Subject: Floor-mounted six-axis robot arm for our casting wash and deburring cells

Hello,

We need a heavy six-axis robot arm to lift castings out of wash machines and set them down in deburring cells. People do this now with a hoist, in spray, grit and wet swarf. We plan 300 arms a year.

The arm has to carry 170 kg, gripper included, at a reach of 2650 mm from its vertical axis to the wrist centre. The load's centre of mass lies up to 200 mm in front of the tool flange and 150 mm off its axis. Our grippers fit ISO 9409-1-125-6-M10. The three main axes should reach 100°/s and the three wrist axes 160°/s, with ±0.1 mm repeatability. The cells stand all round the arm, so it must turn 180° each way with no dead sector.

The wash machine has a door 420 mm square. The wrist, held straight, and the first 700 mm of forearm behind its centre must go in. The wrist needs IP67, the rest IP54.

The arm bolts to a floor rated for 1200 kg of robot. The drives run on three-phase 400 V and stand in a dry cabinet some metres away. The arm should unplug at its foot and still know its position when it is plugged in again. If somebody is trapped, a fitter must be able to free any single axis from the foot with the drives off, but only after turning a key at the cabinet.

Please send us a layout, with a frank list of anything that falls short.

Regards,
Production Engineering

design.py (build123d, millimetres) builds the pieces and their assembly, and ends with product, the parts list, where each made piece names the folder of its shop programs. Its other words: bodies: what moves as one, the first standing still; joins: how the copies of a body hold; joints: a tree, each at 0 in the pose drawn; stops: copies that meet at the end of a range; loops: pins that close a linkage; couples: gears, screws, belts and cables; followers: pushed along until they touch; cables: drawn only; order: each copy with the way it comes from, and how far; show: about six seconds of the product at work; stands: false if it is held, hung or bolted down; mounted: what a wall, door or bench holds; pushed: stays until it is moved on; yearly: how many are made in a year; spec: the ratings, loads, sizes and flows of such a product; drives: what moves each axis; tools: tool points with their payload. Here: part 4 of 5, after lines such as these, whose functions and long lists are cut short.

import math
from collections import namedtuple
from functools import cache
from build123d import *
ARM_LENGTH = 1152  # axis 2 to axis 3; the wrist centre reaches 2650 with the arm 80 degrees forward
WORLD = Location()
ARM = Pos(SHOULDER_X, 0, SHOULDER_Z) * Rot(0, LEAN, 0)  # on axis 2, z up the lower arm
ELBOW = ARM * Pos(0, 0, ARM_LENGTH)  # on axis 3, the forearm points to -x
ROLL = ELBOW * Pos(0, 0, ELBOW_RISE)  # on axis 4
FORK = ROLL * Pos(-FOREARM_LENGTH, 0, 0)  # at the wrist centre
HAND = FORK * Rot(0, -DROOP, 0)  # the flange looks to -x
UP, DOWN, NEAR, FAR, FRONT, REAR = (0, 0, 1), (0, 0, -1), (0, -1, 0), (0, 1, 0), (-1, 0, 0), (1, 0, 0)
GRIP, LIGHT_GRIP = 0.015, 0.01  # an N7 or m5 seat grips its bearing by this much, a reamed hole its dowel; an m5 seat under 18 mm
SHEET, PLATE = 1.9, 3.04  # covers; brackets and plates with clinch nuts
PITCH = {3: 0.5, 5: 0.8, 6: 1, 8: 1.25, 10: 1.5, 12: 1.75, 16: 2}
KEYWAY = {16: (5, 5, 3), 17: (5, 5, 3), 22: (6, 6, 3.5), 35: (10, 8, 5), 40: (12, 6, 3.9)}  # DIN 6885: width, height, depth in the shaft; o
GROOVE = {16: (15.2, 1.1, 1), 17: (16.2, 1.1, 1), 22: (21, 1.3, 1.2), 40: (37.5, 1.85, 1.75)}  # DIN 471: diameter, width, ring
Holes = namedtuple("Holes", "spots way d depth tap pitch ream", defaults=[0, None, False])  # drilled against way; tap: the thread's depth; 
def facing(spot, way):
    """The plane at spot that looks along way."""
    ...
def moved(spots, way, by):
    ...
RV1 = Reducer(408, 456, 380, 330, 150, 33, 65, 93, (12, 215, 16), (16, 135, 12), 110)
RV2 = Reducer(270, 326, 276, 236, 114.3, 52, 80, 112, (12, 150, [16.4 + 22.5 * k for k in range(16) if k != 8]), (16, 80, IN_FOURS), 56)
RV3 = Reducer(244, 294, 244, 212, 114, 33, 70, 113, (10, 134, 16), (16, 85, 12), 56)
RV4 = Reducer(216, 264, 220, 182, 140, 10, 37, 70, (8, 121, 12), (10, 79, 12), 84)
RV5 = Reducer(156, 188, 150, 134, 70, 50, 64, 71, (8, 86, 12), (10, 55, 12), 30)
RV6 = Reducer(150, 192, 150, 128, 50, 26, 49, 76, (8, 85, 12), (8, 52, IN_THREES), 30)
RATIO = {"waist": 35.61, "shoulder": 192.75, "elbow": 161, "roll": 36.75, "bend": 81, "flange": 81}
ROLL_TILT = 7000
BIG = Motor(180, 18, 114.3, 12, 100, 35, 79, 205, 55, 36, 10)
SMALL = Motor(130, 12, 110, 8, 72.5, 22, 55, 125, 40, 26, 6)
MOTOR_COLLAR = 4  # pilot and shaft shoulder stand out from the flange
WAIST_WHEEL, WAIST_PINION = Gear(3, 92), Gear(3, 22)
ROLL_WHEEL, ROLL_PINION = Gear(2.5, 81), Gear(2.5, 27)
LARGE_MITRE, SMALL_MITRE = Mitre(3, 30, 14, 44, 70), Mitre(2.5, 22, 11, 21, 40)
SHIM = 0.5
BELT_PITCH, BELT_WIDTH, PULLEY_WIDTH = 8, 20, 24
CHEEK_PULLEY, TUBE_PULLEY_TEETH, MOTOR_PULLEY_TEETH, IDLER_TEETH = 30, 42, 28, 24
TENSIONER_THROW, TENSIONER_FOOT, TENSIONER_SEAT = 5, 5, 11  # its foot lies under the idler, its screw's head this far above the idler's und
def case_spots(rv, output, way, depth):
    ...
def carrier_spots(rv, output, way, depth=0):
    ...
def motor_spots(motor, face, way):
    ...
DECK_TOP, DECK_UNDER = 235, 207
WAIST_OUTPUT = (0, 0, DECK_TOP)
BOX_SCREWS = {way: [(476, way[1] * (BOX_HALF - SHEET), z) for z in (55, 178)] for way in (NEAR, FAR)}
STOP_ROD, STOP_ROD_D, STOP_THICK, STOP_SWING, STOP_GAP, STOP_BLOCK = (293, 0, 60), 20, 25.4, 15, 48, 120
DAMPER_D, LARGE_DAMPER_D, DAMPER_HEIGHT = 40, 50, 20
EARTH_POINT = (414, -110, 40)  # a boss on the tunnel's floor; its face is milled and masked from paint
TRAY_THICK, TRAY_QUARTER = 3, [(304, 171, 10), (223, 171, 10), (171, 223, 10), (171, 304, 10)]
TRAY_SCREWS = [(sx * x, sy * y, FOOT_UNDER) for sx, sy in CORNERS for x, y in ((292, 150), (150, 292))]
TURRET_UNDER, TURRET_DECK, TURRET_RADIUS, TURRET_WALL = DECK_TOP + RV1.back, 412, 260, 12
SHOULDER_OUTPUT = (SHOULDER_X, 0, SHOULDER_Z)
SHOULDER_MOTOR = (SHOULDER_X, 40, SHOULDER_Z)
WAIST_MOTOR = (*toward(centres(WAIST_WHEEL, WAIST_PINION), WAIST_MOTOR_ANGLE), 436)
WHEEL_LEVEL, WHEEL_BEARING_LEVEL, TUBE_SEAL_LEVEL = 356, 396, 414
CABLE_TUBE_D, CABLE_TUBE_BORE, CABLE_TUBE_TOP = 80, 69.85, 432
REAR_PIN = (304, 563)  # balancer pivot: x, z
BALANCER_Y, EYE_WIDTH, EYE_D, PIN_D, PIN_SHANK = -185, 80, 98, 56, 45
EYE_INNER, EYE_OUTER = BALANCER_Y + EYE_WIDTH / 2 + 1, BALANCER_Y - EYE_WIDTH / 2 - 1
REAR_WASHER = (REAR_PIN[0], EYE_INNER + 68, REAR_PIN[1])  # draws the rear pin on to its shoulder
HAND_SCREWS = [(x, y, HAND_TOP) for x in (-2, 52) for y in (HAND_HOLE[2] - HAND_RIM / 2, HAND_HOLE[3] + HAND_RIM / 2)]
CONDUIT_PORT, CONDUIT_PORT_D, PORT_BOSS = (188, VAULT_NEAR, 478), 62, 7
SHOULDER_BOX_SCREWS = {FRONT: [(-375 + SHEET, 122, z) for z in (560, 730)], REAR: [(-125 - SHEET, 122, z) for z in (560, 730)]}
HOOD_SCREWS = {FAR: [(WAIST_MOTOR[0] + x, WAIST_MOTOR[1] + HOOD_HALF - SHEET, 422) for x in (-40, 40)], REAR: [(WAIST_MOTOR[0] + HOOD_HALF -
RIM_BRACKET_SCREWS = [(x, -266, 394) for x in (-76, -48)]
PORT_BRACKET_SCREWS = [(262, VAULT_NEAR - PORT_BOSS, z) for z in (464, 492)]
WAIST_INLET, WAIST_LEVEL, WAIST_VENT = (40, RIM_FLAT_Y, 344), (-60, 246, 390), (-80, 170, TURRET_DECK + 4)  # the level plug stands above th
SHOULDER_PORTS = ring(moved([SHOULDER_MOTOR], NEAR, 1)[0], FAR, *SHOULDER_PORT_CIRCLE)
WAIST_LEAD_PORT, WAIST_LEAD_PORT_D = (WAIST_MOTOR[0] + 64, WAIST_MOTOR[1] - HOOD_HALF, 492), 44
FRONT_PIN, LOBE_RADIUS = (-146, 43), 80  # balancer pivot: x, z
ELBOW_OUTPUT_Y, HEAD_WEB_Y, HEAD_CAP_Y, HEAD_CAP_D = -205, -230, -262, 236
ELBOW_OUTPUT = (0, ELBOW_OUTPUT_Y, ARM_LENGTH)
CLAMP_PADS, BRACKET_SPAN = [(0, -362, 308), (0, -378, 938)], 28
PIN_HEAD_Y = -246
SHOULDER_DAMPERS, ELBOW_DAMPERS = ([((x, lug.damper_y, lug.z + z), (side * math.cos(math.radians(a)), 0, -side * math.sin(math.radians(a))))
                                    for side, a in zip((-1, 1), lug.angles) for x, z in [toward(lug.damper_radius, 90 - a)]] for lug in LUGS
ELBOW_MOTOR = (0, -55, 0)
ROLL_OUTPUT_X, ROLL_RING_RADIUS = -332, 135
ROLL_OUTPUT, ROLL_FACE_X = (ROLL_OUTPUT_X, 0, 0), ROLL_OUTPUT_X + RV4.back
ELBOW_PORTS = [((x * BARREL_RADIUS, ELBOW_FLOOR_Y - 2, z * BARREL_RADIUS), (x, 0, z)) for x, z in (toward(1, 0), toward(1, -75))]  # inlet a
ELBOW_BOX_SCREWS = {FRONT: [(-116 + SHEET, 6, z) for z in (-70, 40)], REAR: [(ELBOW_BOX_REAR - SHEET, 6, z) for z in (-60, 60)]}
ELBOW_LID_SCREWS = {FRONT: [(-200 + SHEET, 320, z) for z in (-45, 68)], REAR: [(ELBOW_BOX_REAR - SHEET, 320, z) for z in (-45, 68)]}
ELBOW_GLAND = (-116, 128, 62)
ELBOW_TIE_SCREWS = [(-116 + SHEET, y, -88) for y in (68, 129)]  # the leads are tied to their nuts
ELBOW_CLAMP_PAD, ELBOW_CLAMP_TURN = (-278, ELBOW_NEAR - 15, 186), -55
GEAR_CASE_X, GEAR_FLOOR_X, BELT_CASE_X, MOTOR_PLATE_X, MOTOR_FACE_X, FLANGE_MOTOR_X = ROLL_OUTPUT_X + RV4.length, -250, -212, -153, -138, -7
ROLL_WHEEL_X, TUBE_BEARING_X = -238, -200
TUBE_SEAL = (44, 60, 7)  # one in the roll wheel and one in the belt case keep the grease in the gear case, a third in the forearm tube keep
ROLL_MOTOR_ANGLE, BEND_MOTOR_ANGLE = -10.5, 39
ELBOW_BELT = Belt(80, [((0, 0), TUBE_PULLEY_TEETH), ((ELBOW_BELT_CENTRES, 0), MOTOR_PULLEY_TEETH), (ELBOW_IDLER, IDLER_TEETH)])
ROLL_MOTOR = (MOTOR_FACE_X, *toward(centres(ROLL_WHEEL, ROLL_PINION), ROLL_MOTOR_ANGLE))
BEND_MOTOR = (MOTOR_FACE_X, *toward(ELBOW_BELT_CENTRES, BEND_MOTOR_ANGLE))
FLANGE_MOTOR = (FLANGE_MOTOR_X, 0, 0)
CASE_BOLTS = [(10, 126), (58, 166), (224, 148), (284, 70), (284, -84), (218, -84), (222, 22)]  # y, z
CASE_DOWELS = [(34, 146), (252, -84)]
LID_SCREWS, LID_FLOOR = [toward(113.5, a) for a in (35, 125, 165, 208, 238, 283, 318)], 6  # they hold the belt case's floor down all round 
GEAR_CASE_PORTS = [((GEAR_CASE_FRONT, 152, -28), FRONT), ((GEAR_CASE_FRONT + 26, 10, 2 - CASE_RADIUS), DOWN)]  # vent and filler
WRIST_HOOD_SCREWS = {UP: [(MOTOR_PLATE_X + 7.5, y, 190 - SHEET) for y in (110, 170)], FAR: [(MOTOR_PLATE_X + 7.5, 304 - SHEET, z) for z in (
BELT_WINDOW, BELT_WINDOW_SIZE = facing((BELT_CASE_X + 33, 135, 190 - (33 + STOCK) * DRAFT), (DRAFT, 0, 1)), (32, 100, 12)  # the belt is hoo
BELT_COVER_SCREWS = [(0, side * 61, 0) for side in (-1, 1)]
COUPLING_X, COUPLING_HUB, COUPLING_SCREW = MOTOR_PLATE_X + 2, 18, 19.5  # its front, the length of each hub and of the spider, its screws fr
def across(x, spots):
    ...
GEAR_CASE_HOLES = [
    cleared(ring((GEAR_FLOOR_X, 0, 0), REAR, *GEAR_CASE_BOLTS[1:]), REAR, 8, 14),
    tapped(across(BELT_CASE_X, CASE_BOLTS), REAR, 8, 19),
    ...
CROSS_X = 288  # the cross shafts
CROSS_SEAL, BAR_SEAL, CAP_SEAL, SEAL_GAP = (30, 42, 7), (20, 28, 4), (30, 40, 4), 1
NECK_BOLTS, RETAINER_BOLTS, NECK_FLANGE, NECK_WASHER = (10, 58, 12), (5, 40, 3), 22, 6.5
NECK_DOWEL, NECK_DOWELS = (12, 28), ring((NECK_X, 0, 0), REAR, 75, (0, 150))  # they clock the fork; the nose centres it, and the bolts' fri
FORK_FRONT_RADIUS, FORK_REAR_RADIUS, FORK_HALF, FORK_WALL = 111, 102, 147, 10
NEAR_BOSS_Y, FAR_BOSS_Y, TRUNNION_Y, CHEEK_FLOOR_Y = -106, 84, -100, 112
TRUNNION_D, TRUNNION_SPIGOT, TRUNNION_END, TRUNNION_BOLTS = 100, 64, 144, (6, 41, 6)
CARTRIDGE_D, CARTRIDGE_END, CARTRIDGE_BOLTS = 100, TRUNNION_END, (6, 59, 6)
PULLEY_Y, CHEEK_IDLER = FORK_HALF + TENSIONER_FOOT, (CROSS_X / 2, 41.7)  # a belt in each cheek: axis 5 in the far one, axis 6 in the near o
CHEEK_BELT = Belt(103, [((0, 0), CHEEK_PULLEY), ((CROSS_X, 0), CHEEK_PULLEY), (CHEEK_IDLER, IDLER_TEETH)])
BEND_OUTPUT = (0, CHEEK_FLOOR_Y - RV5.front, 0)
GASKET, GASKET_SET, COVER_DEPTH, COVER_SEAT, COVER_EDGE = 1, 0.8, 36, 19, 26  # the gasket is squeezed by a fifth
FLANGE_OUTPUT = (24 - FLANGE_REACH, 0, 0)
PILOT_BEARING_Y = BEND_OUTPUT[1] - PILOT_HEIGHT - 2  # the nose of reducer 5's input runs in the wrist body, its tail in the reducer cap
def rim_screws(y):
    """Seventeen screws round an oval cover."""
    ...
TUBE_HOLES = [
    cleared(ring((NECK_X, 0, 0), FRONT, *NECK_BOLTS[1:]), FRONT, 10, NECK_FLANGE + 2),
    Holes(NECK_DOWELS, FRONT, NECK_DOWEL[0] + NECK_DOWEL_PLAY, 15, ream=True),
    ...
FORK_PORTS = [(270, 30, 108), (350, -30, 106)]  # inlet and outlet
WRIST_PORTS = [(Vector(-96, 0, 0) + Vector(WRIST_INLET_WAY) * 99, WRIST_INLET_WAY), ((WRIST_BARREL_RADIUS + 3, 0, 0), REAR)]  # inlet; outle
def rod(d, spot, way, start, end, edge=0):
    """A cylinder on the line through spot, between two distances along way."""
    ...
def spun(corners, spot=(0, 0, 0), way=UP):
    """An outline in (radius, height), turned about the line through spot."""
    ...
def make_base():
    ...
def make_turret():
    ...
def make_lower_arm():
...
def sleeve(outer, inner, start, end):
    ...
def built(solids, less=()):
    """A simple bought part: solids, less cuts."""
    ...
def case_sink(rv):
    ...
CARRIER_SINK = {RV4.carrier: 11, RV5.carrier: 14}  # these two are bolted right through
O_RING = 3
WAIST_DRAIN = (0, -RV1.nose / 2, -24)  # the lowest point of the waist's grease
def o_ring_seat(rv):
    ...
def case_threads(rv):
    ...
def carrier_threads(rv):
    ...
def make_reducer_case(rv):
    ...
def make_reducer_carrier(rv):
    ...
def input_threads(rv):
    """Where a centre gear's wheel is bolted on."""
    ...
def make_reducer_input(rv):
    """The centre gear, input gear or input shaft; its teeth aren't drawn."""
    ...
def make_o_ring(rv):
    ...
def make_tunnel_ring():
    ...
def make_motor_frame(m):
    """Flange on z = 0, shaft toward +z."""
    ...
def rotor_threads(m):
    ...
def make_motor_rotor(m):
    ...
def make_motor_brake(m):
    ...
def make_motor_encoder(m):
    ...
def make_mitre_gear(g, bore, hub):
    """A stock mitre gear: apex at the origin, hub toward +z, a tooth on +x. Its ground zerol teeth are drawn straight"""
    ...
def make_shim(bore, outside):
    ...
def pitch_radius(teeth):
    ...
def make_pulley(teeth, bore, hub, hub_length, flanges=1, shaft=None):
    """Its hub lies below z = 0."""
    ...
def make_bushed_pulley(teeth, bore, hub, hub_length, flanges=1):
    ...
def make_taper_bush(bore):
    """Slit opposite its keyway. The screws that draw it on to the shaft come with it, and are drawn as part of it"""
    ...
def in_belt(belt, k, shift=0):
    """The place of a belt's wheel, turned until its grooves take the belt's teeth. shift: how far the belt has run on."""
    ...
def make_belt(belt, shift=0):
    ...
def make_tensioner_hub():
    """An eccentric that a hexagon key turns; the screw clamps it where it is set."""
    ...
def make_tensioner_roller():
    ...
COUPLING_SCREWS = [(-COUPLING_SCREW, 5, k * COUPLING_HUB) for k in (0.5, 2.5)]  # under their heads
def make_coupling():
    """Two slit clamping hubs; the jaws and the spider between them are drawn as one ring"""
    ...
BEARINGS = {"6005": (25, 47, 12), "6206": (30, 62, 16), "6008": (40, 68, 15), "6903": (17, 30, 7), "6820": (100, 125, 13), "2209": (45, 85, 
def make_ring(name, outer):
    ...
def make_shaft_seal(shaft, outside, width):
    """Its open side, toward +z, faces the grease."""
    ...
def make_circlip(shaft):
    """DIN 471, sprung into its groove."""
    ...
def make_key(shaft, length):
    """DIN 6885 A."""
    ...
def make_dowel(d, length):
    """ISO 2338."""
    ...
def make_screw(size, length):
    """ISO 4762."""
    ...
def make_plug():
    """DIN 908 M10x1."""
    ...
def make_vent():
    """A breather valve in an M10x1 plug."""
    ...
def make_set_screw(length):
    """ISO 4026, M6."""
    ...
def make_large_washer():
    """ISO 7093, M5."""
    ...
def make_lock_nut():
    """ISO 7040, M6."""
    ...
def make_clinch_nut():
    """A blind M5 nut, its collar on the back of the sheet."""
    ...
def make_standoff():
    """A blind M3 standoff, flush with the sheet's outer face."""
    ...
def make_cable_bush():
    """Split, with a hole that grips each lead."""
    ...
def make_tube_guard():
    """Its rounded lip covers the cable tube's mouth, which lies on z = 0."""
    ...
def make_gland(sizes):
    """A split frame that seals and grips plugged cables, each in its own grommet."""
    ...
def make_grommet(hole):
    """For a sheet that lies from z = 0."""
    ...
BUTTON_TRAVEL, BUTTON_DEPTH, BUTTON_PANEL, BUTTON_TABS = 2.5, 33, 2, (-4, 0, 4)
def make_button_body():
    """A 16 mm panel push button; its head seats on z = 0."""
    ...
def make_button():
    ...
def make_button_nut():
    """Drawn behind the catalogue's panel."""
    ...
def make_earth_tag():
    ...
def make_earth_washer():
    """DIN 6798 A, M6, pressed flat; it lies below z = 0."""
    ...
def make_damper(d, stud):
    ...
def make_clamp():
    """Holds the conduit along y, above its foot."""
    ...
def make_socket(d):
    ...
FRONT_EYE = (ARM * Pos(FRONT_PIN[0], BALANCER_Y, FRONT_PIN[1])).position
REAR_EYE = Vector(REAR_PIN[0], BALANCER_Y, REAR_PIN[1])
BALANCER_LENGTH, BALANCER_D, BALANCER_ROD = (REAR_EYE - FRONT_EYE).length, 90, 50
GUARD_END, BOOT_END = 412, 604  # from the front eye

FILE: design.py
def balancer_eye(z):
    return rod(EYE_D, (0, 0, z), FAR, -EYE_WIDTH / 2, EYE_WIDTH / 2, 3)


def eye_bore(z):
    """The bearing's seat, and the shoulder behind it."""
    _, outside, width = BEARINGS["2209"]
    return [rod(outside - GRIP, (0, 0, z), FAR, -EYE_WIDTH / 2, width / 2), rod(EYE_BORE, (0, 0, z), FAR, 0, EYE_WIDTH / 2)]


def make_balancer_tube():
    """Along z from the front eye. The boot slides in the guard at its end."""
    axis = ((0, 0, 0), UP)
    body = spun([(0, 30), (34, 30), (34, 70), (BALANCER_D / 2, 104), (BALANCER_D / 2, GUARD_END, 2), (0, GUARD_END)])
    return built([balancer_eye(0), body], [*eye_bore(0), rod(BALANCER_ROD + 2 * RUN, *axis, 110, GUARD_END), rod(70 + 2 * RUN, *axis, 110, 262), rod(85, *axis, 300, GUARD_END)])


def make_balancer_rod():
    axis = ((0, 0, 0), UP)
    return built([balancer_eye(BALANCER_LENGTH), rod(BALANCER_ROD, *axis, 200, BOOT_END), rod(70, *axis, 196, 226), rod(78, *axis, BOOT_END, BALANCER_LENGTH - 28, 3)], eye_bore(BALANCER_LENGTH))


def make_boot():
    ribs = [(r, z + dz) for z in range(384, BOOT_END - 30, 12) for r, dz in ((38.5, 0), (42, 5), (42, 7))]
    cuff = [(38.5, BOOT_END - 26), (45, BOOT_END - 24), (45, BOOT_END - 2), (43, BOOT_END), (0.485 * BALANCER_ROD, BOOT_END), (0.485 * BALANCER_ROD, BOOT_END - 20), (36.5, BOOT_END - 20), (36.5, 384)]
    return built([spun(ribs + cuff)])


# ---------------------------------------------------------------- where everything stands
def on(frame, spot, way):
    return frame * facing(spot, way).location


def local_angle(place, point):
    x, y, _ = (place.inverse() * Pos(point)).position
    return math.degrees(math.atan2(y, x))


def aimed(place, point):
    """A place, turned until its x axis points toward a point."""
    return place * Rot(0, 0, local_angle(place, point))


def in_mesh(driver, place, teeth, ratio=1):
    """A gear's place, turned until its teeth lie in the driver's gaps. ratio: the driver's teeth to its own."""
    near = (driver * Pos(0, 0, 1)).position, (place * Pos(0, 0, 1)).position
    return aimed(place, near[0]) * Rot(0, 0, local_angle(driver, near[1]) * ratio + 180 / teeth)


def lift(place, z):
    return place * Pos(0, 0, z)


def flipped(place, z):
    """At z on a place's axis, looking back; keys stay on the same side."""
    return place * Pos(0, 0, z) * Rot(180, 0, 0)


REDUCERS = {
    "Waist": (RV1, on(WORLD, WAIST_OUTPUT, DOWN)), "Shoulder": (RV2, on(ARM, (0, 0, 0), FAR)), "Elbow": (RV3, on(ELBOW, (0, ELBOW_OUTPUT_Y, 0), NEAR)),
    "Roll": (RV4, on(ROLL, ROLL_OUTPUT, FRONT)), "Bend": (RV5, on(FORK, BEND_OUTPUT, NEAR)), "Flange": (RV6, on(HAND, FLANGE_OUTPUT, FRONT)),
}
BIG_MOTORS = [on(WORLD, WAIST_MOTOR, DOWN), on(WORLD, SHOULDER_MOTOR, NEAR), on(ELBOW, ELBOW_MOTOR, NEAR)]
SMALL_MOTORS = [on(ROLL, face, FRONT) for face in (ROLL_MOTOR, BEND_MOTOR, FLANGE_MOTOR)]
WAIST_WHEEL_AT = on(WORLD, (0, 0, WHEEL_LEVEL), UP)
WAIST_PINION_AT = in_mesh(WAIST_WHEEL_AT, on(WORLD, (*WAIST_MOTOR[:2], WHEEL_LEVEL - 1), UP), WAIST_PINION.teeth, WAIST_WHEEL.teeth / WAIST_PINION.teeth)
ROLL_WHEEL_AT = on(ROLL, (ROLL_WHEEL_X, 0, 0), REAR)
ROLL_PINION_AT = in_mesh(ROLL_WHEEL_AT, on(ROLL, (ROLL_WHEEL_X, *ROLL_MOTOR[1:]), REAR), ROLL_PINION.teeth, ROLL_WHEEL.teeth / ROLL_PINION.teeth)
CHEEKS = [on(FORK, (0, 0, 0), NEAR), on(FORK, (0, 0, 0), FAR)]
BEVEL_SHAFTS = [CHEEKS[0] * in_belt(CHEEK_BELT, k) for k in (1, 0)]
BEND_INPUT_AT, CROSS_AT = (CHEEKS[1] * in_belt(CHEEK_BELT, k) for k in (0, 1))
TRUNNIONS = [on(FORK, (CROSS_X, 0, 0), NEAR), on(HAND, (0, 0, 0), NEAR)]
TUBE_AT = in_mesh(CROSS_AT, on(FORK, (CROSS_X, 0, 0), REAR), LARGE_MITRE.teeth)
BAR_AT = in_mesh(BEVEL_SHAFTS[0], on(FORK, (CROSS_X, 0, 0), REAR), SMALL_MITRE.teeth)
FLANGE_INPUT_AT = in_mesh(BEVEL_SHAFTS[1], on(HAND, (0, 0, 0), FRONT), SMALL_MITRE.teeth)
ELBOW_BELT_AT = on(FORK, (CROSS_X, 0, 0), REAR) * Rot(0, 0, BEND_MOTOR_ANGLE)
ELBOW_BELT_SHIFT = math.radians(local_angle(ELBOW_BELT_AT * in_belt(ELBOW_BELT, 0), (TUBE_AT * Pos(1, 0, 0)).position)) * pitch_radius(TUBE_PULLEY_TEETH)
MOTOR_PULLEY_AT = ELBOW_BELT_AT * in_belt(ELBOW_BELT, 1, ELBOW_BELT_SHIFT)
BEND_ROTOR_AT = flipped(MOTOR_PULLEY_AT, MOTOR_FACE_X - APEX_X)
BELTS = [*[(lift(place, PULLEY_Y), CHEEK_BELT, 0) for place in CHEEKS], (lift(ELBOW_BELT_AT, TUBE_PULLEY), ELBOW_BELT, ELBOW_BELT_SHIFT)]
TENSIONERS = [place * Pos(*belt.wheels[-1][0]) for place, belt, _ in BELTS]
TENSIONER_BOLTS = [place * Pos(TENSIONER_THROW, 0, TENSIONER_SEAT) for place in TENSIONERS]
COUPLING_AT = lift(BAR_AT, COUPLING_X - APEX_X)
MOTOR_PULLEY_HUB = MOTOR_FACE_X - MOTOR_COLLAR - APEX_X - TUBE_PULLEY - PULLEY_WIDTH
BALANCER_AT = Plane(FRONT_EYE, x_dir=Vector(FAR).cross(REAR_EYE - FRONT_EYE), z_dir=REAR_EYE - FRONT_EYE).location
FAR_COVER = FORK * Pos(0, FORK_HALF, 0)
NEAR_COVER = FORK * Rot(180, 0, 0) * Pos(0, FORK_HALF, 0)
BRACKETS = [on(ARM, CLAMP_PADS[0], NEAR) * Rot(0, 0, 180), on(ARM, CLAMP_PADS[1], NEAR), on(ELBOW, ELBOW_CLAMP_PAD, NEAR) * Rot(0, 0, ELBOW_CLAMP_TURN)]
CLAMPS = [on(WORLD, PORT_CLAMP, FRONT) * Rot(0, 0, 90), on(WORLD, RIM_CLAMP, NEAR) * Rot(0, 0, 90), *[place * Pos(0, BRACKET_REACH, PLATE) for place in BRACKETS]]
BULGES = [on(WORLD, (-231, -434, 687), (-0.05, -0.12, 0.99)), on(ARM, (14, -402, ARM_LENGTH + 8), (0.02, 0.24, 0.97))]  # wear sleeves on the conduit
CAP_AT, REAR_PIN_AT = on(ARM, (0, HEAD_CAP_Y, ARM_LENGTH), NEAR), on(WORLD, (REAR_PIN[0], EYE_OUTER, REAR_PIN[1]), FAR)
COLLAR_AT = lift(REDUCERS["Flange"][1], -RV6.front)
EARTH_TAGS = [lift(Pos(EARTH_POINT), EARTH_WASHER), *[lift(on(WORLD, head, way), PLATE + EARTH_WASHER) * Rot(0, 0, 90) for _, head, way in EARTH_STUDS]]
STOP_AT = Pos(STOP_ROD) * Rot(-STOP_SWING, 0, 0)
BELT_COVER_AT = ROLL * BELT_WINDOW.location
EYES = [on(WORLD, (eye.X, EYE_BEARING_Y, eye.Z), FAR) for eye in (FRONT_EYE, REAR_EYE)]
DAMPERS = [on(ARM, *damper) for damper in ELBOW_DAMPERS]
LARGE_DAMPERS = [on(ARM, *damper) for damper in SHOULDER_DAMPERS]
PLUGS = {  # every grease room has an inlet and an outlet or vent: its body, and their places
    "waist": ("turret", [on(WORLD, WAIST_INLET, FAR), on(WORLD, WAIST_LEVEL, FAR), on(REDUCERS["Waist"][1], WAIST_DRAIN, NEAR)]),
    "shoulder": ("turret", [on(WORLD, spot, FAR) for spot in SHOULDER_PORTS]),
    "elbow": ("elbow", [on(ELBOW, *mouth) for mouth in ELBOW_PORTS]),
    "roll": ("elbow", [on(ROLL, *GEAR_CASE_PORTS[1])]),
    "fork": ("forearm", [on(FORK, FORK_PORTS[0], UP)]),
    "bend": ("forearm", [on(CHEEKS[1], spot, UP) for spot in CAP_PORTS]),
    "wrist": ("wrist", [on(HAND, *WRIST_PORTS[0])]),
}
VENTS = {"waist": on(WORLD, WAIST_VENT, UP), "roll": on(ROLL, *GEAR_CASE_PORTS[0]), "fork": on(FORK, FORK_PORTS[1], UP), "wrist": on(HAND, *WRIST_PORTS[1])}
CHEEK_PULLEYS = [lift(place, PULLEY_Y) for place in (*BEVEL_SHAFTS, CROSS_AT, BEND_INPUT_AT)]
MITRES = {  # by body: the gear's place and kind, and the bore and outside of its rear and its front shim
    "drive bar": (BAR_AT, SMALL_MITRE, (16, 21), (16, 21)), "near cross shaft": (BEVEL_SHAFTS[0], SMALL_MITRE, (16, 31), (16, 21)), "bend shaft": (BEVEL_SHAFTS[1], SMALL_MITRE, (16, 31), (16, 21)),
    "flange input": (FLANGE_INPUT_AT, SMALL_MITRE, (16, 36), (16, 21)), "far cross shaft": (CROSS_AT, LARGE_MITRE, (22, 31), (22, 31)), "drive tube": (TUBE_AT, LARGE_MITRE, (40, 48), (40, 48)),
}
SHIMS = [(body, size, lift(place, z)) for body, (place, gear, *sizes) in MITRES.items() for size, z in zip(sizes, (gear.back - SHIM, gear.front))]
BEARING_PLACES = {  # the body of the inner ring, that of the outer ring, the place
    "6005": [(shaft, housing, lift(place, z)) for shaft, housing, place, levels in (
        ("near cross shaft", "forearm", BEVEL_SHAFTS[0], (SMALL_BACK, TRUNNION_END - 12)), ("bend shaft", "wrist", BEVEL_SHAFTS[1], (SMALL_BACK, TRUNNION_END - 12)),
        ("far cross shaft", "forearm", CROSS_AT, (LARGE_BACK, CARTRIDGE_END - 12)), ("bend input", "forearm", BEND_INPUT_AT, (CAP_END - 12,))) for z in levels],
    "6206": [("flange input", "wrist", lift(FLANGE_INPUT_AT, SMALL_BACK))],
    "6008": [("drive tube", "forearm", lift(TUBE_AT, LARGE_BACK)), ("drive tube", "elbow", lift(TUBE_AT, TUBE_SHOULDER))],
    "6903": [*[("drive bar", "drive tube", lift(BAR_AT, z)) for z in (SMALL_BACK, TUBE_END - 7)], ("bend input", "wrist", lift(BEND_INPUT_AT, PILOT_BEARING_Y - 7))],
    "6820": [("waist gear", "turret", on(WORLD, (0, 0, WHEEL_BEARING_LEVEL), UP)), ("wrist", "forearm", lift(TRUNNIONS[1], TRUNNION_END - 13))],
    "2209": [("lower arm", "balancer tube", EYES[0]), ("turret", "balancer rod", EYES[1])],
}

Bolts = namedtuple("Bolts", "body size length places")


def heads(frame, spots, way, by=0):
    return [on(frame, spot, way) for spot in moved(spots, way, by)]


def sides(frame, table, by=SHEET):
    return [place for way, spots in table.items() for place in heads(frame, spots, way, by)]


def case_heads(name):
    rv, place = REDUCERS[name]
    return heads(CHEEKS[1], FACE_HOLES["Reducer cap"][0].spots, UP) if rv is RV5 else heads(place, case_spots(rv, (0, 0, 0), UP, rv.front + case_sink(rv)), UP)


def through_heads(rv, place):
    return heads(place, carrier_spots(rv, (0, 0, 0), UP, rv.length - 2 - CARRIER_SINK[rv.carrier]), DOWN)


def motor_heads(m, place):
    return heads(place, motor_spots(m, (0, 0, -m.flange), DOWN), DOWN)


CARRIERS = {name: place for name, (_, place) in REDUCERS.items()} | {"Shoulder": on(WORLD, SHOULDER_OUTPUT, FAR), "Bend": on(HAND, BEND_OUTPUT, NEAR)}
BOLTS = {
    "Waist carrier bolt": Bolts("base", 16, 55, heads(WORLD, carrier_spots(RV1, WAIST_OUTPUT, DOWN), DOWN, DECK_TOP - DECK_UNDER)),
    "Connection plate screw": Bolts("base", 5, 12, heads(WORLD, across(PANEL_X, on_panel(1, PANEL_HOLES)), REAR)),
    "Service plate screw": Bolts("base", 5, 12, heads(WORLD, across(PANEL_X, on_panel(-1, PANEL_HOLES)), REAR)),
    "Gland screw": Bolts("base", 5, 25, heads(WORLD, GLAND_SCREWS, REAR, GLAND_SIZE[2])),
    "Earth screw": Bolts("base", 6, 12, [lift(EARTH_TAGS[0], EARTH_TAG)]),
    "Tray screw": Bolts("base", 5, 12, heads(WORLD, TRAY_SCREWS, DOWN, TRAY_THICK + 1)),
    "Socket screw": Bolts("base", 5, 12, heads(WORLD, SOCKET_SCREWS, REAR, 4)),
    "Board screw": Bolts("base", 3, 6, heads(WORLD, STANDOFFS, FRONT, STANDOFF_LENGTH + BOARD_THICK)),
    "Connection cover screw": Bolts("base", 6, 12, sides(WORLD, BOX_SCREWS)),
    "Waist case bolt": Bolts("turret", 12, 40, case_heads("Waist")),
    "Waist wheel screw": Bolts("waist gear", 8, 35, heads(WAIST_WHEEL_AT, FACE_HOLES["Waist wheel"][0].spots, UP)),
    "Waist pinion screw": Bolts("waist rotor", 10, 25, [flipped(WAIST_PINION_AT, -3)]),
    "Waist motor bolt": Bolts("turret", 12, 35, motor_heads(BIG, BIG_MOTORS[0])),
    "Waist hood screw": Bolts("turret", 6, 12, sides(WORLD, HOOD_SCREWS)),
    "Hand hole screw": Bolts("turret", 6, 12, heads(WORLD, HAND_SCREWS, UP, SHEET)),
    "Shoulder carrier bolt": Bolts("turret", 16, 50, heads(WORLD, carrier_spots(RV2, SHOULDER_MOTOR, FAR, 17), FAR)),
    "Shoulder motor bolt": Bolts("turret", 12, 35, motor_heads(BIG, BIG_MOTORS[1])),
    "Shoulder box screw": Bolts("turret", 6, 10, sides(WORLD, SHOULDER_BOX_SCREWS)),

    "Turret bracket screw": Bolts("turret", 6, 12, heads(WORLD, RIM_BRACKET_SCREWS + PORT_BRACKET_SCREWS, NEAR, PLATE)),
    "Rear pin screw": Bolts("turret", 12, 30, heads(WORLD, [REAR_WASHER], FAR, 5)),
    "Turret clamp screw": Bolts("turret", 6, 10, [flipped(place, -PLATE) for place in CLAMPS[:2]]),
    "Shoulder case bolt": Bolts("lower arm", 12, 50, case_heads("Shoulder")),
    "Elbow carrier bolt": Bolts("lower arm", 16, 50, heads(ARM, carrier_spots(RV3, ELBOW_OUTPUT, NEAR), NEAR, ELBOW_OUTPUT_Y - HEAD_WEB_Y)),
    "Arm bracket screw": Bolts("lower arm", 6, 16, [head for place in BRACKETS[:2] for head in heads(place, BRACKET_FOOT, UP, PLATE)]),
    "Arm clamp screw": Bolts("lower arm", 6, 10, [flipped(place, -PLATE) for place in CLAMPS[2:4]]),
    "Elbow case bolt": Bolts("elbow", 10, 45, case_heads("Elbow")),
    "Elbow motor bolt": Bolts("elbow", 12, 35, motor_heads(BIG, BIG_MOTORS[2])),
    "Roll case bolt": Bolts("elbow", 8, 35, case_heads("Roll")),
    "Gear case screw": Bolts("elbow", 8, 25, heads(ROLL, GEAR_CASE_HOLES[0].spots, REAR)),
    "Belt case screw": Bolts("elbow", 6, 20, heads(ROLL, across(BELT_CASE_X + LID_FLOOR, LID_SCREWS), REAR)),
    "Motor plate bolt": Bolts("elbow", 8, 90, heads(ROLL, across(MOTOR_FACE_X, CASE_BOLTS), REAR)),
    "Wrist motor bolt": Bolts("elbow", 8, 25, [head for place in SMALL_MOTORS for head in motor_heads(SMALL, place)]),
    "Elbow box screw": Bolts("elbow", 6, 10, sides(ELBOW, ELBOW_BOX_SCREWS)),
    "Elbow lid screw": Bolts("elbow", 5, 10, sides(ELBOW, ELBOW_LID_SCREWS)),
    "Cable tie screw": Bolts("elbow", 5, 6, heads(ELBOW, ELBOW_TIE_SCREWS, FRONT, SHEET)),
    "Belt cover screw": Bolts("elbow", 5, 10, heads(BELT_COVER_AT, BELT_COVER_SCREWS, UP, SHEET)),
    "Idler screw": Bolts("elbow", 8, 30, TENSIONER_BOLTS[2:]),
    "Coupling screw": Bolts("drive bar", 6, 16, heads(COUPLING_AT, COUPLING_SCREWS, FAR)),
    "Wrist hood screw": Bolts("elbow", 5, 10, sides(ROLL, WRIST_HOOD_SCREWS)),
    "Elbow bracket screw": Bolts("elbow", 6, 16, heads(BRACKETS[2], BRACKET_FOOT, UP, PLATE)),
    "Elbow clamp screw": Bolts("elbow", 6, 10, [flipped(CLAMPS[4], -PLATE)]),
    "Roll wheel screw": Bolts("roll gear", 6, 25, heads(ROLL_WHEEL_AT, FACE_HOLES["Roll wheel"][0].spots, UP)),
    "Roll pinion screw": Bolts("roll rotor", 6, 60, [flipped(ROLL_PINION_AT, -2)]),
    "Pulley screw": Bolts("bend rotor", 6, 12, [lift(BEND_ROTOR_AT, SMALL.reach + 2)]),
    "Roll carrier bolt": Bolts("forearm", 10, 80, through_heads(RV4, CARRIERS["Roll"])),
    "Retainer screw": Bolts("forearm", 5, 12, heads(FORK, TUBE_HOLES[-1].spots, FRONT, 1)),
    "Tensioner screw": Bolts("forearm", 8, 30, TENSIONER_BOLTS[:2]),
    "Neck bolt": Bolts("forearm", 10, 50, heads(FORK, TUBE_HOLES[0].spots, REAR, NECK_FLANGE + NECK_WASHER)),
    "Bend case bolt": Bolts("forearm", 8, 35, case_heads("Bend")),
    "Cartridge screw": Bolts("forearm", 6, 25, heads(on(FORK, (CROSS_X, 0, 0), FAR), FACE_HOLES["Cartridge"][0].spots, UP)),
    "Cross trunnion screw": Bolts("forearm", 6, 40, heads(TRUNNIONS[0], FACE_HOLES["Trunnion"][0].spots, UP, -TRUNNION_SINK)),
    "Near cover screw": Bolts("forearm", 5, 30, heads(NEAR_COVER, rim_screws(GASKET_SET + COVER_SEAT), FAR)),
    "Far cover screw": Bolts("forearm", 5, 30, heads(FAR_COVER, rim_screws(GASKET_SET + COVER_SEAT), FAR)),
    "Bend carrier bolt": Bolts("wrist", 10, 70, through_heads(RV5, CARRIERS["Bend"])),
    "Wrist trunnion screw": Bolts("wrist", 6, 40, heads(TRUNNIONS[1], FACE_HOLES["Trunnion"][0].spots, UP, -TRUNNION_SINK)),
    "Flange case bolt": Bolts("wrist", 8, 25, case_heads("Flange")),
    "Flange bolt": Bolts("flange", 8, 30, heads(CARRIERS["Flange"], FACE_HOLES["Tool flange"][0].spots, UP)),
}


CLINCH_NUTS = {
    "Connection frame": heads(WORLD, across(FRAME_X, PANEL_SCREWS), FRONT, PLATE),
    "Connection bulkhead": heads(WORLD, GLAND_SCREWS, FRONT, PLATE),
    "Connection plate": heads(WORLD, SOCKET_SCREWS, FRONT, PLATE),
    "Elbow box lid": [place for way, spots in ELBOW_LID_SCREWS.items() for place in heads(ELBOW, spots, -Vector(way), PLATE)],
    "Elbow box front": heads(ELBOW, ELBOW_TIE_SCREWS, REAR),
}
SET_SCREWS = [lift(on(COLLAR_AT, *screw), -4) for screw in COLLAR_SCREWS]


def make_motor_pulley():
    """Its boss reaches the end of the motor's shaft."""
    end = SMALL.reach - MOTOR_COLLAR - MOTOR_PULLEY_HUB
    return built([make_pulley(MOTOR_PULLEY_TEETH, SMALL.shaft, 30, MOTOR_PULLEY_HUB), sleeve(30, SMALL.shaft, PULLEY_WIDTH, end)], [keyway(SMALL.shaft, 0, end)])


def screws(name):
    _, size, length, places = BOLTS[name]
    return copies(make_screw(size, length), places)


def copies(piece, places):
    return [place * piece for place in places]


def keys(*seats):
    """Keys in their keyways: (the shaft's place, its key), ..."""
    return [place * Pos(shaft / 2 - KEYWAY[shaft][2], 0, middle) * Rot(0, 90, 0) * make_key(shaft, length) for place, (shaft, middle, length) in seats]


def shims(*size):
    return copies(make_shim(*size), [place for _, kind, place in SHIMS if kind == size])


def rings(name, outer):
    return copies(make_ring(name, outer), [place for _, _, place in BEARING_PLACES[name]])


if __name__ == "__main__":
    axis = ((0, 0, 0), UP)
    big_rotors = [flipped(WAIST_PINION_AT, WAIST_MOTOR[2] - WHEEL_LEVEL + 1), *BIG_MOTORS[1:]]
    small_rotors = [flipped(ROLL_PINION_AT, MOTOR_FACE_X - ROLL_WHEEL_X), BEND_ROTOR_AT, flipped(BAR_AT, FLANGE_MOTOR_X - APEX_X)]
    assembly = Compound(children=[
        WORLD * make_base(),  # Base-1
        WORLD * make_connection_cover(),  # Connection cover-1
        WORLD * make_connection_floor(),  # Connection floor-1
        WORLD * make_connection_bulkhead(),  # Connection bulkhead-1
        WORLD * make_connection_frame(),  # Connection frame-1
        WORLD * make_connection_plate(),  # Connection plate-1
        WORLD * make_service_plate(),  # Service plate-1
        *copies(make_panel_gasket(), [Pos(FRAME_X, side * PANEL_Y, PANEL_Z) * Rot(0, 0, -90) for side in (1, -1)]),  # Panel gasket
        *copies(make_clinch_nut(), [place for places in CLINCH_NUTS.values() for place in places]),  # Clinch nut
        on(WORLD, GLANDS[0], REAR) * make_gland(CABLE_D[0]),  # Power cable gland-1
        on(WORLD, GLANDS[1], REAR) * make_gland(CABLE_D[1]),  # Signal cable gland-1
        *copies(make_button_body(), heads(WORLD, BUTTONS, REAR)),  # Release button body
        *copies(make_button(), heads(WORLD, BUTTONS, REAR)),  # Release button
        *copies(make_button_nut(), heads(WORLD, BUTTONS, REAR, BUTTON_PANEL - PLATE)),  # Release button nut
        *copies(built([rod(6, *axis, 0, 16)]), [on(WORLD, head, way) for _, head, way in EARTH_STUDS]),  # Earth stud
        *copies(make_lock_nut(), [lift(place, EARTH_TAG) for place in EARTH_TAGS[1:]]),  # Earth nut
        on(WORLD, SOCKETS["Power socket"][0], REAR) * make_socket(SOCKETS["Power socket"][1]),  # Power socket-1
        on(WORLD, SOCKETS["Signal socket"][0], REAR) * make_socket(SOCKETS["Signal socket"][1]),  # Signal socket-1
        BOARD_AT * make_board(),  # Board-1
        *copies(make_standoff(), heads(WORLD, STANDOFFS, FRONT)),  # Standoff
        STOP_AT * make_waist_stop(),  # Waist stop-1
        lift(on(WORLD, STOP_ROD, REAR), -35) * make_dowel(STOP_ROD_D, 70),  # Stop rod-1
        *copies(make_earth_washer(), EARTH_TAGS),  # Earth washer
        *copies(make_earth_tag(), EARTH_TAGS),  # Earth tag
        WORLD * make_cable_tube(),  # Cable tube-1
        Pos(0, 0, TURNED["Cable tube"].start) * make_tube_guard(),  # Tube guard-1
        WORLD * make_cable_tray(),  # Cable tray-1
        *copies(make_large_washer(), heads(WORLD, TRAY_SCREWS, DOWN, TRAY_THICK)),  # Tray washer
        WORLD * make_turret(),  # Turret-1
        WORLD * make_cable_bush(),  # Cable bush-1
        WORLD * make_hand_hole_cover(),  # Hand hole cover-1
        Pos(0, 0, TUBE_SEAL_LEVEL) * make_shaft_seal(CABLE_TUBE_D, 100, 10),  # Tube seal-1
        WAIST_WHEEL_AT * make_waist_wheel(),  # Waist wheel-1
        WAIST_PINION_AT * make_waist_pinion(),  # Waist pinion-1
        WAIST_PINION_AT * built([sleeve(44, 10.5, -3, 0)]),  # Large end washer-1
        WORLD * make_waist_hood_front(),  # Waist hood front-1
        WORLD * make_waist_hood_rear(),  # Waist hood rear-1
        WORLD * make_waist_hood_top(),  # Waist hood top-1
        WORLD * make_shoulder_box_front(),  # Shoulder box front-1
        WORLD * make_shoulder_box_rear(),  # Shoulder box rear-1
        WORLD * make_shoulder_box_end(),  # Shoulder box end-1
        ARM * make_lower_arm(),  # Lower arm-1
        CAP_AT * make_elbow_cap(),  # Elbow cap-1
        CAP_AT * Pos(JACK_HOLE) * make_set_screw(CAP_THICK),  # Cap set screw-1
        *copies(make_damper(DAMPER_D, 8), DAMPERS),  # Damper
        *copies(make_damper(LARGE_DAMPER_D, 10), LARGE_DAMPERS),  # Large damper
        on(ARM, (FRONT_PIN[0], PIN_HEAD_Y, FRONT_PIN[1]), FAR) * make_front_pin(),  # Front pin-1
        REAR_PIN_AT * make_rear_pin(),  # Rear pin-1
        on(WORLD, REAR_WASHER, FAR) * built([sleeve(64, 13, 0, 5)]),  # Pin washer-1
        BALANCER_AT * make_balancer_tube(),  # Balancer tube-1
        BALANCER_AT * make_balancer_rod(),  # Balancer rod-1
        BALANCER_AT * make_boot(),  # Boot-1
        *copies(make_eye_spacer(), [lift(place, BEARINGS["2209"][2]) for place in EYES]),  # Eye spacer
        ELBOW * make_elbow_housing(),  # Elbow housing-1
        ROLL * make_gear_case(),  # Gear case-1
        ROLL * make_belt_case(),  # Belt case-1
        ROLL * make_motor_plate(),  # Motor plate-1
        *copies(make_dowel(8, 80), heads(ROLL, across(BELT_CASE_X, CASE_DOWELS), REAR, -10)),  # Dowel
        BELT_COVER_AT * make_belt_cover(),  # Belt cover-1
        on(ROLL, (MOTOR_PLATE_X, *ROLL_MOTOR[1:]), REAR) * make_tunnel_ring(),  # Tunnel O-ring-1
        *copies(make_shaft_seal(*TUBE_SEAL), [lift(ROLL_WHEEL_AT, 7), on(ROLL, (TUBE_BEARING_X - 2, 0, 0), FRONT), flipped(TUBE_AT, NOSE_SEAL_Z)]),  # Drive tube seal
        ROLL_WHEEL_AT * make_roll_wheel(),  # Roll wheel-1
        ROLL_PINION_AT * make_roll_pinion(),  # Roll pinion-1
        *copies(built([sleeve(30, 6.4, -2, 0)]), [ROLL_PINION_AT, flipped(BEND_ROTOR_AT, SMALL.reach)]),  # Small end washer
        ELBOW * make_elbow_box_front(),  # Elbow box front-1
        ELBOW * make_elbow_box_rear(),  # Elbow box rear-1
        ELBOW * make_elbow_box_floor(),  # Elbow box floor-1
        ELBOW * make_elbow_box_roof(),  # Elbow box roof-1
        ELBOW * make_elbow_box_lid(),  # Elbow box lid-1
        ROLL * make_wrist_hood(),  # Wrist hood-1
        ROLL * make_wrist_hood_end(),  # Wrist hood end-1
        FORK * make_forearm_tube(),  # Forearm tube-1
        FORK * make_fork(),  # Fork-1
        *copies(make_dowel(*NECK_DOWEL), heads(FORK, NECK_DOWELS, REAR, -16)),  # Neck dowel
        *copies(built([sleeve(21, 10.5, -NECK_WASHER, 0)]), BOLTS["Neck bolt"].places),  # Neck washer
        *copies(make_cover_gasket(), [NEAR_COVER, FAR_COVER]),  # Cover gasket
        *copies(make_oval_cover(), [place * Pos(0, GASKET_SET, 0) for place in (NEAR_COVER, FAR_COVER)]),  # Oval cover
        TUBE_AT * make_drive_tube(),  # Drive tube-1
        BAR_AT * make_drive_bar(),  # Drive bar-1
        COUPLING_AT * make_coupling(),  # Coupling-1
        flipped(BAR_AT, BAR_SEAL_Z) * make_shaft_seal(*BAR_SEAL),  # Drive bar seal-1
        lift(TUBE_AT, TUBE_PULLEY) * make_bushed_pulley(TUBE_PULLEY_TEETH, 40, 48, 2, 2),  # Tube pulley-1
        lift(TUBE_AT, TUBE_PULLEY) * make_taper_bush(40),  # Tube pulley bush-1
        flipped(MOTOR_PULLEY_AT, TUBE_PULLEY + PULLEY_WIDTH) * make_motor_pulley(),  # Motor pulley-1
        lift(ELBOW_BELT_AT, TUBE_PULLEY) * make_belt(ELBOW_BELT, ELBOW_BELT_SHIFT),  # Elbow belt-1
        TUBE_AT * make_mitre_gear(LARGE_MITRE, 40, 48),  # Tube mitre gear-1
        CROSS_AT * make_mitre_gear(LARGE_MITRE, 22, 31),  # Cross mitre gear-1
        BAR_AT * make_mitre_gear(SMALL_MITRE, 16, 21),  # Bar mitre gear-1
        *copies(make_mitre_gear(SMALL_MITRE, 16, 31), [*BEVEL_SHAFTS, FLANGE_INPUT_AT]),  # Small mitre gear
        on(FORK, (CROSS_X, 0, 0), FAR) * make_cartridge(),  # Cartridge-1
        CROSS_AT * make_cross_shaft(),  # Cross shaft-1
        CHEEKS[1] * make_reducer_cap(),  # Reducer cap-1
        flipped(CHEEKS[1], CAP_FLOOR + CAP_SEAL[2]) * make_shaft_seal(*CAP_SEAL),  # Cap seal-1
        *copies(make_trunnion(), TRUNNIONS),  # Trunnion
        *copies(make_bevel_shaft(), BEVEL_SHAFTS),  # Bevel shaft
        *copies(make_shaft_seal(*CROSS_SEAL), [*[flipped(place, TRUNNION_SEAL_Z) for place in BEVEL_SHAFTS], flipped(CROSS_AT, CARTRIDGE_SEAL_Z)]),  # Cross seal
        *copies(built([sleeve(31, 22.1, TRUNNION_END, CAP_END)]), [*BEVEL_SHAFTS, CROSS_AT]),  # Pulley spacer
        *copies(make_bushed_pulley(CHEEK_PULLEY, 22, 31, PULLEY_BOSS), CHEEK_PULLEYS),  # Cheek pulley
        *copies(make_taper_bush(22), CHEEK_PULLEYS),  # Cheek pulley bush
        *shims(16, 21),  # Shim 16x21
        *shims(16, 31),  # Shim 16x31
        *shims(16, 36),  # Shim 16x36
        *shims(22, 31),  # Shim 22x31
        *shims(40, 48),  # Shim 40x48
        *copies(make_belt(CHEEK_BELT), [place for place, _, _ in BELTS[:2]]),  # Cheek belt
        *copies(make_tensioner_hub(), TENSIONERS),  # Tensioner hub
        *copies(make_tensioner_roller(), [place * in_belt(belt, 2, shift) for place, belt, shift in BELTS]),  # Tensioner roller
        *copies(make_large_washer(), heads(FORK, TUBE_HOLES[-1].spots, FRONT)),  # Retainer washer
        lift(TRUNNIONS[1], 8 - NEAR_BOSS_Y) * make_shaft_seal(TRUNNION_D, 120, 12),  # Trunnion seal-1
        HAND * make_wrist_body(),  # Wrist body-1
        on(HAND, (0, 0, 0), FRONT) * make_bearing_keeper(),  # Bearing keeper-1
        COLLAR_AT * make_flange_collar(),  # Flange collar-1
        *copies(make_set_screw(16), SET_SCREWS),  # Collar set screw
        CARRIERS["Flange"] * make_tool_flange(),  # Tool flange-1
        *copies(make_plug(), [place for _, places in PLUGS.values() for place in places]),  # Grease plug
        *copies(make_vent(), VENTS.values()),  # Vent plug
        on(WORLD, WAIST_LEAD_PORT, NEAR) * built([sleeve(WAIST_LEAD_PORT_D + 1.3, 38, -4, 26)]),  # Lead grommet-1
        on(WORLD, CONDUIT_PORT, NEAR) * built([sleeve(CONDUIT_PORT_D + 2, CONDUIT_D, -TURRET_WALL, PORT_BOSS - 1)]),  # Port grommet-1
        on(ELBOW, ELBOW_GLAND, REAR) * make_grommet(ELBOW_GLAND_D),  # Conduit grommet-1
        on(ELBOW, ELBOW_LEAD_PORT, UP) * make_grommet(ELBOW_LEAD_PORT_D),  # Roof grommet-1
        WORLD * make_port_bracket(),  # Port bracket-1
        WORLD * make_rim_bracket(),  # Rim bracket-1
        *copies(make_clamp_bracket(), BRACKETS),  # Clamp bracket
        *copies(make_clamp(), CLAMPS),  # Conduit clamp
        REDUCERS["Waist"][1] * make_reducer_case(RV1),  # Waist reducer case-1
        CARRIERS["Waist"] * make_reducer_carrier(RV1),  # Waist reducer carrier-1
        flipped(WAIST_WHEEL_AT, DECK_TOP - WHEEL_LEVEL) * make_reducer_input(RV1),  # Waist reducer input-1
        REDUCERS["Waist"][1] * make_o_ring(RV1),  # Waist O-ring-1
        REDUCERS["Shoulder"][1] * make_reducer_case(RV2),  # Shoulder reducer case-1
        CARRIERS["Shoulder"] * make_reducer_carrier(RV2),  # Shoulder reducer carrier-1
        CARRIERS["Shoulder"] * make_reducer_input(RV2),  # Shoulder reducer input-1
        REDUCERS["Shoulder"][1] * make_o_ring(RV2),  # Shoulder O-ring-1
        REDUCERS["Elbow"][1] * make_reducer_case(RV3),  # Elbow reducer case-1
        CARRIERS["Elbow"] * make_reducer_carrier(RV3),  # Elbow reducer carrier-1
        CARRIERS["Elbow"] * make_reducer_input(RV3),  # Elbow reducer input-1
        REDUCERS["Elbow"][1] * make_o_ring(RV3),  # Elbow O-ring-1
        REDUCERS["Roll"][1] * make_reducer_case(RV4),  # Roll reducer case-1
        CARRIERS["Roll"] * make_reducer_carrier(RV4),  # Roll reducer carrier-1
        flipped(ROLL_WHEEL_AT, ROLL_OUTPUT_X - ROLL_WHEEL_X) * make_reducer_input(RV4),  # Roll reducer input-1
        REDUCERS["Roll"][1] * make_o_ring(RV4),  # Roll O-ring-1
        REDUCERS["Bend"][1] * make_reducer_case(RV5),  # Bend reducer case-1
        CARRIERS["Bend"] * make_reducer_carrier(RV5),  # Bend reducer carrier-1
        flipped(BEND_INPUT_AT, BEND_OUTPUT[1]) * make_reducer_input(RV5),  # Bend reducer input-1
        REDUCERS["Bend"][1] * make_o_ring(RV5),  # Bend O-ring-1
        REDUCERS["Flange"][1] * make_reducer_case(RV6),  # Flange reducer case-1
        CARRIERS["Flange"] * make_reducer_carrier(RV6),  # Flange reducer carrier-1
        lift(FLANGE_INPUT_AT, -FLANGE_OUTPUT[0]) * make_reducer_input(RV6),  # Flange reducer input-1
        REDUCERS["Flange"][1] * make_o_ring(RV6),  # Flange O-ring-1
        *copies(make_motor_frame(BIG), BIG_MOTORS),  # Large motor stator
        *copies(make_motor_rotor(BIG), big_rotors),  # Large motor rotor
        *copies(make_motor_brake(BIG), BIG_MOTORS),  # Large motor brake
        *copies(make_motor_encoder(BIG), BIG_MOTORS),  # Large motor encoder
        *copies(make_motor_frame(SMALL), SMALL_MOTORS),  # Small motor stator
        *copies(make_motor_rotor(SMALL), small_rotors),  # Small motor rotor
        *copies(make_motor_brake(SMALL), SMALL_MOTORS),  # Small motor brake
        *copies(make_motor_encoder(SMALL), SMALL_MOTORS),  # Small motor encoder
        *rings("6005", False),  # Bearing 6005 inner
        *rings("6005", True),  # Bearing 6005 outer
        *rings("2209", False),  # Bearing 2209 inner
        *rings("2209", True),  # Bearing 2209 outer
        *rings("6206", False),  # Bearing 6206 inner
        *rings("6206", True),  # Bearing 6206 outer
        *rings("6008", False),  # Bearing 6008 inner
        *rings("6008", True),  # Bearing 6008 outer
        *rings("6903", False),  # Bearing 6903 inner
        *rings("6903", True),  # Bearing 6903 outer
        *rings("6820", False),  # Bearing 6820 inner
        *rings("6820", True),  # Bearing 6820 outer

        *keys(*[(place, MITRE_KEY) for place in (BAR_AT, *BEVEL_SHAFTS, FLANGE_INPUT_AT)], (BAR_AT, COUPLING_KEY)),  # Key 5x5
        *keys(*[(place, PULLEY_KEY) for place in BEVEL_SHAFTS], (CROSS_AT, CROSS_KEY), (CROSS_AT, PULLEY_KEY), (BEND_INPUT_AT, PULLEY_KEY)),  # Key 6x6
        *keys(*[(TUBE_AT, key) for key in KEYS["Drive tube"]]),  # Key 12x6
        *copies(make_circlip(16), [flipped(place, SMALL_MITRE.front) for place in (BAR_AT, *BEVEL_SHAFTS, FLANGE_INPUT_AT)]),  # Circlip 16
        flipped(CROSS_AT, LARGE_MITRE.front) * make_circlip(22),  # Circlip 22-1
        lift(BAR_AT, TUBE_END) * make_circlip(17),  # Circlip 17-1
        flipped(TUBE_AT, LARGE_MITRE.front) * make_circlip(40),  # Circlip 40-1
        *screws("Waist carrier bolt"),  # Waist carrier bolt
        *screws("Connection plate screw"),  # Connection plate screw
        *screws("Service plate screw"),  # Service plate screw
        *screws("Gland screw"),  # Gland screw
        *screws("Earth screw"),  # Earth screw
        *screws("Tray screw"),  # Tray screw
        *screws("Socket screw"),  # Socket screw
        *screws("Board screw"),  # Board screw
        *screws("Connection cover screw"),  # Connection cover screw
        *screws("Waist case bolt"),  # Waist case bolt
        *screws("Waist wheel screw"),  # Waist wheel screw
        *screws("Waist pinion screw"),  # Waist pinion screw
        *screws("Waist motor bolt"),  # Waist motor bolt
        *screws("Waist hood screw"),  # Waist hood screw
        *screws("Hand hole screw"),  # Hand hole screw
        *screws("Shoulder carrier bolt"),  # Shoulder carrier bolt
        *screws("Shoulder motor bolt"),  # Shoulder motor bolt
        *screws("Shoulder box screw"),  # Shoulder box screw
        *screws("Turret bracket screw"),  # Turret bracket screw
        *screws("Rear pin screw"),  # Rear pin screw
        *screws("Turret clamp screw"),  # Turret clamp screw
        *screws("Shoulder case bolt"),  # Shoulder case bolt
        *screws("Elbow carrier bolt"),  # Elbow carrier bolt
        *screws("Arm bracket screw"),  # Arm bracket screw
        *screws("Arm clamp screw"),  # Arm clamp screw
        *screws("Elbow case bolt"),  # Elbow case bolt
        *screws("Elbow motor bolt"),  # Elbow motor bolt
        *screws("Roll case bolt"),  # Roll case bolt
        *screws("Gear case screw"),  # Gear case screw
        *screws("Belt case screw"),  # Belt case screw
        *screws("Motor plate bolt"),  # Motor plate bolt
        *screws("Wrist motor bolt"),  # Wrist motor bolt
        *screws("Elbow box screw"),  # Elbow box screw
        *screws("Elbow lid screw"),  # Elbow lid screw
        *screws("Cable tie screw"),  # Cable tie screw
        *screws("Belt cover screw"),  # Belt cover screw
        *screws("Idler screw"),  # Idler screw
        *screws("Coupling screw"),  # Coupling screw
        *screws("Wrist hood screw"),  # Wrist hood screw
        *screws("Elbow bracket screw"),  # Elbow bracket screw
        *screws("Elbow clamp screw"),  # Elbow clamp screw
        *screws("Roll wheel screw"),  # Roll wheel screw
        *screws("Roll pinion screw"),  # Roll pinion screw
        *screws("Pulley screw"),  # Pulley screw
        *screws("Roll carrier bolt"),  # Roll carrier bolt
        *screws("Retainer screw"),  # Retainer screw
        *screws("Tensioner screw"),  # Tensioner screw
        *screws("Neck bolt"),  # Neck bolt
        *screws("Bend case bolt"),  # Bend case bolt
        *screws("Cartridge screw"),  # Cartridge screw
        *screws("Cross trunnion screw"),  # Cross trunnion screw
        *screws("Near cover screw"),  # Near cover screw
        *screws("Far cover screw"),  # Far cover screw
        *screws("Bend carrier bolt"),  # Bend carrier bolt
        *screws("Wrist trunnion screw"),  # Wrist trunnion screw
        *screws("Flange case bolt"),  # Flange case bolt
        *screws("Flange bolt"),  # Flange bolt
    ])

# ---------------------------------------------------------------- the product
YELLOW, WHITE, BLACK = "#f2b01e paint", "#ececec paint", "black paint"
IRON, ALLOY, GEAR_STEEL, SHAFT_STEEL = "ductile iron", "aluminium A356", "case-hardening steel 16MnCr5", "alloy steel 42CrMo4"  # the foundry delivers A356 as T6
MADE = {
    (IRON, YELLOW): ["Base", "Turret", "Lower arm", "Elbow housing"],
    (IRON, WHITE): ["Wrist body"],
    (ALLOY, YELLOW): ["Gear case", "Belt case", "Motor plate"],
    (ALLOY, WHITE): ["Forearm tube", "Fork", "Oval cover"],
    ("steel DC01", YELLOW): [name for name in SHEETS if name.split()[0] in ("Connection", "Service", "Hand", "Shoulder", "Elbow", "Belt", "Wrist") or "hood" in name],
    ("mild steel S235", BLACK): ["Clamp bracket", "Rim bracket", "Port bracket"],
    ("structural steel S355", BLACK): ["Waist stop"],
    ("rubber NBR", "black rubber"): ["Cover gasket", "Panel gasket"],
    (GEAR_STEEL, "steel"): list(TEETH),
    (SHAFT_STEEL, "steel"): ["Bevel shaft", "Cross shaft", "Drive tube", "Drive bar"],
    (SHAFT_STEEL, "blackened steel"): ["Front pin", "Rear pin", "Tool flange"],
    ("steel C45", "steel"): ["Cable tube", "Trunnion", "Cartridge", "Reducer cap", "Bearing keeper"],
    ("steel C45", "blackened steel"): ["Eye spacer"],
    ("aluminium 6061-T6", YELLOW): ["Elbow cap"],
    ("aluminium 6061-T6", WHITE): ["Flange collar"],
    ("acetal (POM)", "black plastic"): ["Cable tray"],
    ("FR4", "green plastic"): ["Board"],
}


def threads(table):
    """The tapped holes of a bought unit."""
    return {"threads": [{"male": False, "d": row.d, "pitch": row.pitch or PITCH[row.d], "from": list(Vector(p)), "to": list(Vector(p) - Vector(row.way) * row.tap)} for row in table for p in row.spots]} if table else {}


def bought(name, grams, material="steel", finish="steel", **more):
    return {"bought": name, "material": material, "finish": finish, "grams": grams, **more}


def male(d, pitch, length):
    return [{"male": True, "d": d, "pitch": pitch, "from": [0, 0, 0], "to": [0, 0, -length]}]


pieces = {name: {"folder": name.lower().replace(" ", "_"), "material": material, "finish": finish} for (material, finish), names in MADE.items() for name in names}
for name, kind, torque, grams, finish in (
        ("Waist", "hollow", 3136, (30000, 46000, 4000), YELLOW), ("Shoulder", "solid", 4900, (16500, 35000, 1900), YELLOW), ("Elbow", "solid", 3724, (14300, 27800, 1900), YELLOW),
        ("Roll", "hollow", 1176, (7700, 10000, 2300), YELLOW), ("Bend", "solid", 1000, (3000, 6800, 480), WHITE), ("Flange", "solid", 600, (3600, 6000, 750), WHITE)):
    bearings = f"roller main bearings for {ROLL_TILT} N m of tilt" if name == "Roll" else "main bearings"
    rv, unit = REDUCERS[name][0], f"{kind} cycloidal reducer with {bearings} and lip seals, {RATIO[name.lower()]} to 1, {torque} N m"
    pieces[f"{name} reducer case"] = bought(unit, grams[0], finish=finish, **threads(case_threads(rv)))
    pieces[f"{name} reducer carrier"] = bought(unit, grams[1], finish="blackened steel", **threads(carrier_threads(rv)))
    pieces[f"{name} reducer input"] = bought(unit, grams[2], **threads(input_threads(rv)))
    pieces[f"{name} O-ring"] = bought(f"O-ring {o_ring_seat(rv) - 1.8 * O_RING:.0f} x {O_RING} FKM", round(o_ring_seat(rv) / 25), "rubber FKM", "black rubber")
for size, m, unit, grams in (("Large", BIG, "AC servo motor 5.5 kW 400 V, 35 N m and 23 A at 1500 rpm, 93 N m peak, 3600 rpm at most, flange 180, IP65, with 24 V brake, absolute encoder and thermistor", (19500, 6500, 4400, 600)),
                             ("Small", SMALL, "AC servo motor 1.8 kW 400 V, 11.5 N m and 8.8 A at 1500 rpm, 30 N m peak, 4000 rpm at most, flange 130, IP65, with 24 V brake, absolute encoder and thermistor", (6600, 2200, 1800, 400))):
    for part, weight in zip(("stator", "rotor", "brake", "encoder"), grams):
        pieces[f"{size} motor {part}"] = bought(unit, weight, finish="steel" if part == "rotor" else BLACK, **threads(rotor_threads(m) * (part == "rotor")))
for name, grams in (("6005", 80), ("6206", 200), ("6008", 190), ("6903", 18), ("6820", 310), ("2209", 690)):
    for part, share in (("inner", 0.35), ("outer", 0.65)):
        kind = "spherical roller bearing BS2-" if name == "2209" else "ball bearing "
        pieces[f"Bearing {name} {part}"] = bought("sealed {}{}-2RS, {} x {} x {}".format(kind, name, *BEARINGS[name]) + ", with snap ring" * (name == "6206"), round(grams * share))
pieces |= {name: {"bought": f"ISO4762 M{row.size}x{row.length}"} for name, row in BOLTS.items()}  # class 12.9; every screw but the earth screw goes in with thread locker
for name in ("Near cover screw", "Far cover screw", "Connection cover screw", "Earth screw"):
    pieces[name]["finish"] = "zinc steel"
pieces |= {f"Circlip {d}": bought("shaft circlip DIN 471 {0} x {3}, groove {1} x {2}".format(d, *GROOVE[d]), grams, "spring steel", "blackened spring steel", flexible=True) for d, grams in zip(GROOVE, (0.76, 0.82, 1.5, 6))}
pieces |= {f"Key {w}x{h}": bought(f"parallel key DIN6885 A {w} x {h} x {length}, steel C45", round(w * h * length / 135, 1)) for w, h, length in ((5, 5, 16), (6, 6, 20), (12, 6, 22))}
pieces |= {f"Shim {d}x{over}": bought(f"shim ring pack {d} x {over} x {SHIM}, spring steel, picked in steps of 0.05", round((over**2 - d**2) * SHIM / 162, 1)) for _, (d, over), _ in SHIMS}
TUBE_PULLEY_UNIT = "steel timing pulley HTD 8M, 42 teeth, 20 mm belt, with taper clamping bush 1610, bore 40, keyway 12 to DIN 6885-3"
CHEEK_PULLEY_UNIT = "steel timing pulley HTD 8M, 30 teeth, 20 mm belt, one flange, with taper clamping bush 1108, bore 22, keyway"
BALANCER = "nitrogen gas spring with eyes, 34 kN, 120 stroke"  # 175 bar, charged after it is pinned; 40 kN at most, which the shoulder's bearings take
BUTTON, TENSIONER_UNIT = "panel push button 16 mm, momentary, flush, 3 A", f"flanged toothed idler HTD 8M, {IDLER_TEETH} teeth, 20 mm belt, ball bearings on an eccentric hub"
pieces |= {
    "Power socket": bought("circular flange socket M58 with gasket, IP67, 6 motors and 6 brakes, 600 V 30 A, 70 A peak", 380, "aluminium", "aluminium"),
    "Signal socket": bought("circular flange socket M40 with gasket, IP67, 6 encoders with backup, thermistors and 24 V", 160, "aluminium", "aluminium"),
    "Power cable gland": bought("split cable gland frame 120 x 58, 8 grommets with strain relief, IP54", 95, "PA6", "black plastic"),
    "Signal cable gland": bought("split cable gland frame 120 x 58, 8 grommets with strain relief, IP54", 95, "PA6", "black plastic"),
    "Cable bush": bought("split rubber cable bush for a 68 mm hole, 12 leads, 70 x 16", 55, "rubber EPDM", "black rubber"),
    "Tube guard": bought("flanged nylon throat liner for a 70 mm bore, 80 x 65 x 35", 26, "PA6", "black plastic"),
    "Clinch nut": bought("blind self-clinching nut M5, steel", 2.2, **threads([Holes([(0, 0, -1)], DOWN, 5, 9.5, 7.1)])),
    "Standoff": bought("blind self-clinching standoff M3 x 12, steel", 1, **threads([Holes([(0, 0, STANDOFF_LENGTH)], UP, 3, 7, 5)])),
    "Release button body": bought(BUTTON, 13.7, "stainless steel 304", "stainless steel", threads=male(16, 1, 15)),
    "Release button": bought(BUTTON, 2.3, "stainless steel 304", "stainless steel"),
    "Release button nut": bought(BUTTON, 2.4, "nickel brass", "nickel", threads=[{"male": False, "d": 16, "pitch": 1, "from": [0, 0, -BUTTON_PANEL], "to": [0, 0, -BUTTON_PANEL - 3]}]),
    "Earth stud": {"bought": "STUD M6x16"},
    "Earth washer": bought("serrated lock washer DIN6798 A M6, 6.4 x 11 x 0.7, zinc spring steel", 0.3, "spring steel", "zinc steel"),
    "Earth nut": {"bought": "ISO7040 M6"},
    "Lead grommet": bought("rubber sleeve grommet for a 44 mm hole, 45 x 38 x 30", 18, "rubber EPDM", "black rubber"),
    "Port grommet": bought("rubber sleeve grommet for a 62 mm hole, 64 x 42 x 18", 40, "rubber EPDM", "black rubber"),
    "Conduit grommet": bought("rubber grommet for a 50 mm hole, 50 x 42, 2 mm panel", 9, "rubber EPDM", "black rubber"),
    "Roof grommet": bought("rubber grommet for a 60 mm hole, 60 x 52, 2 mm panel", 11, "rubber EPDM", "black rubber"),
    "Stop rod": bought("hardened dowel pin ISO8734 20 x 70", 171),
    "Cap set screw": {"bought": "ISO4026 M6x8"},
    "Collar set screw": {"bought": "ISO4026 M6x16"},
    "Pin washer": bought("shaft end washer 13 x 64 x 5", 120),
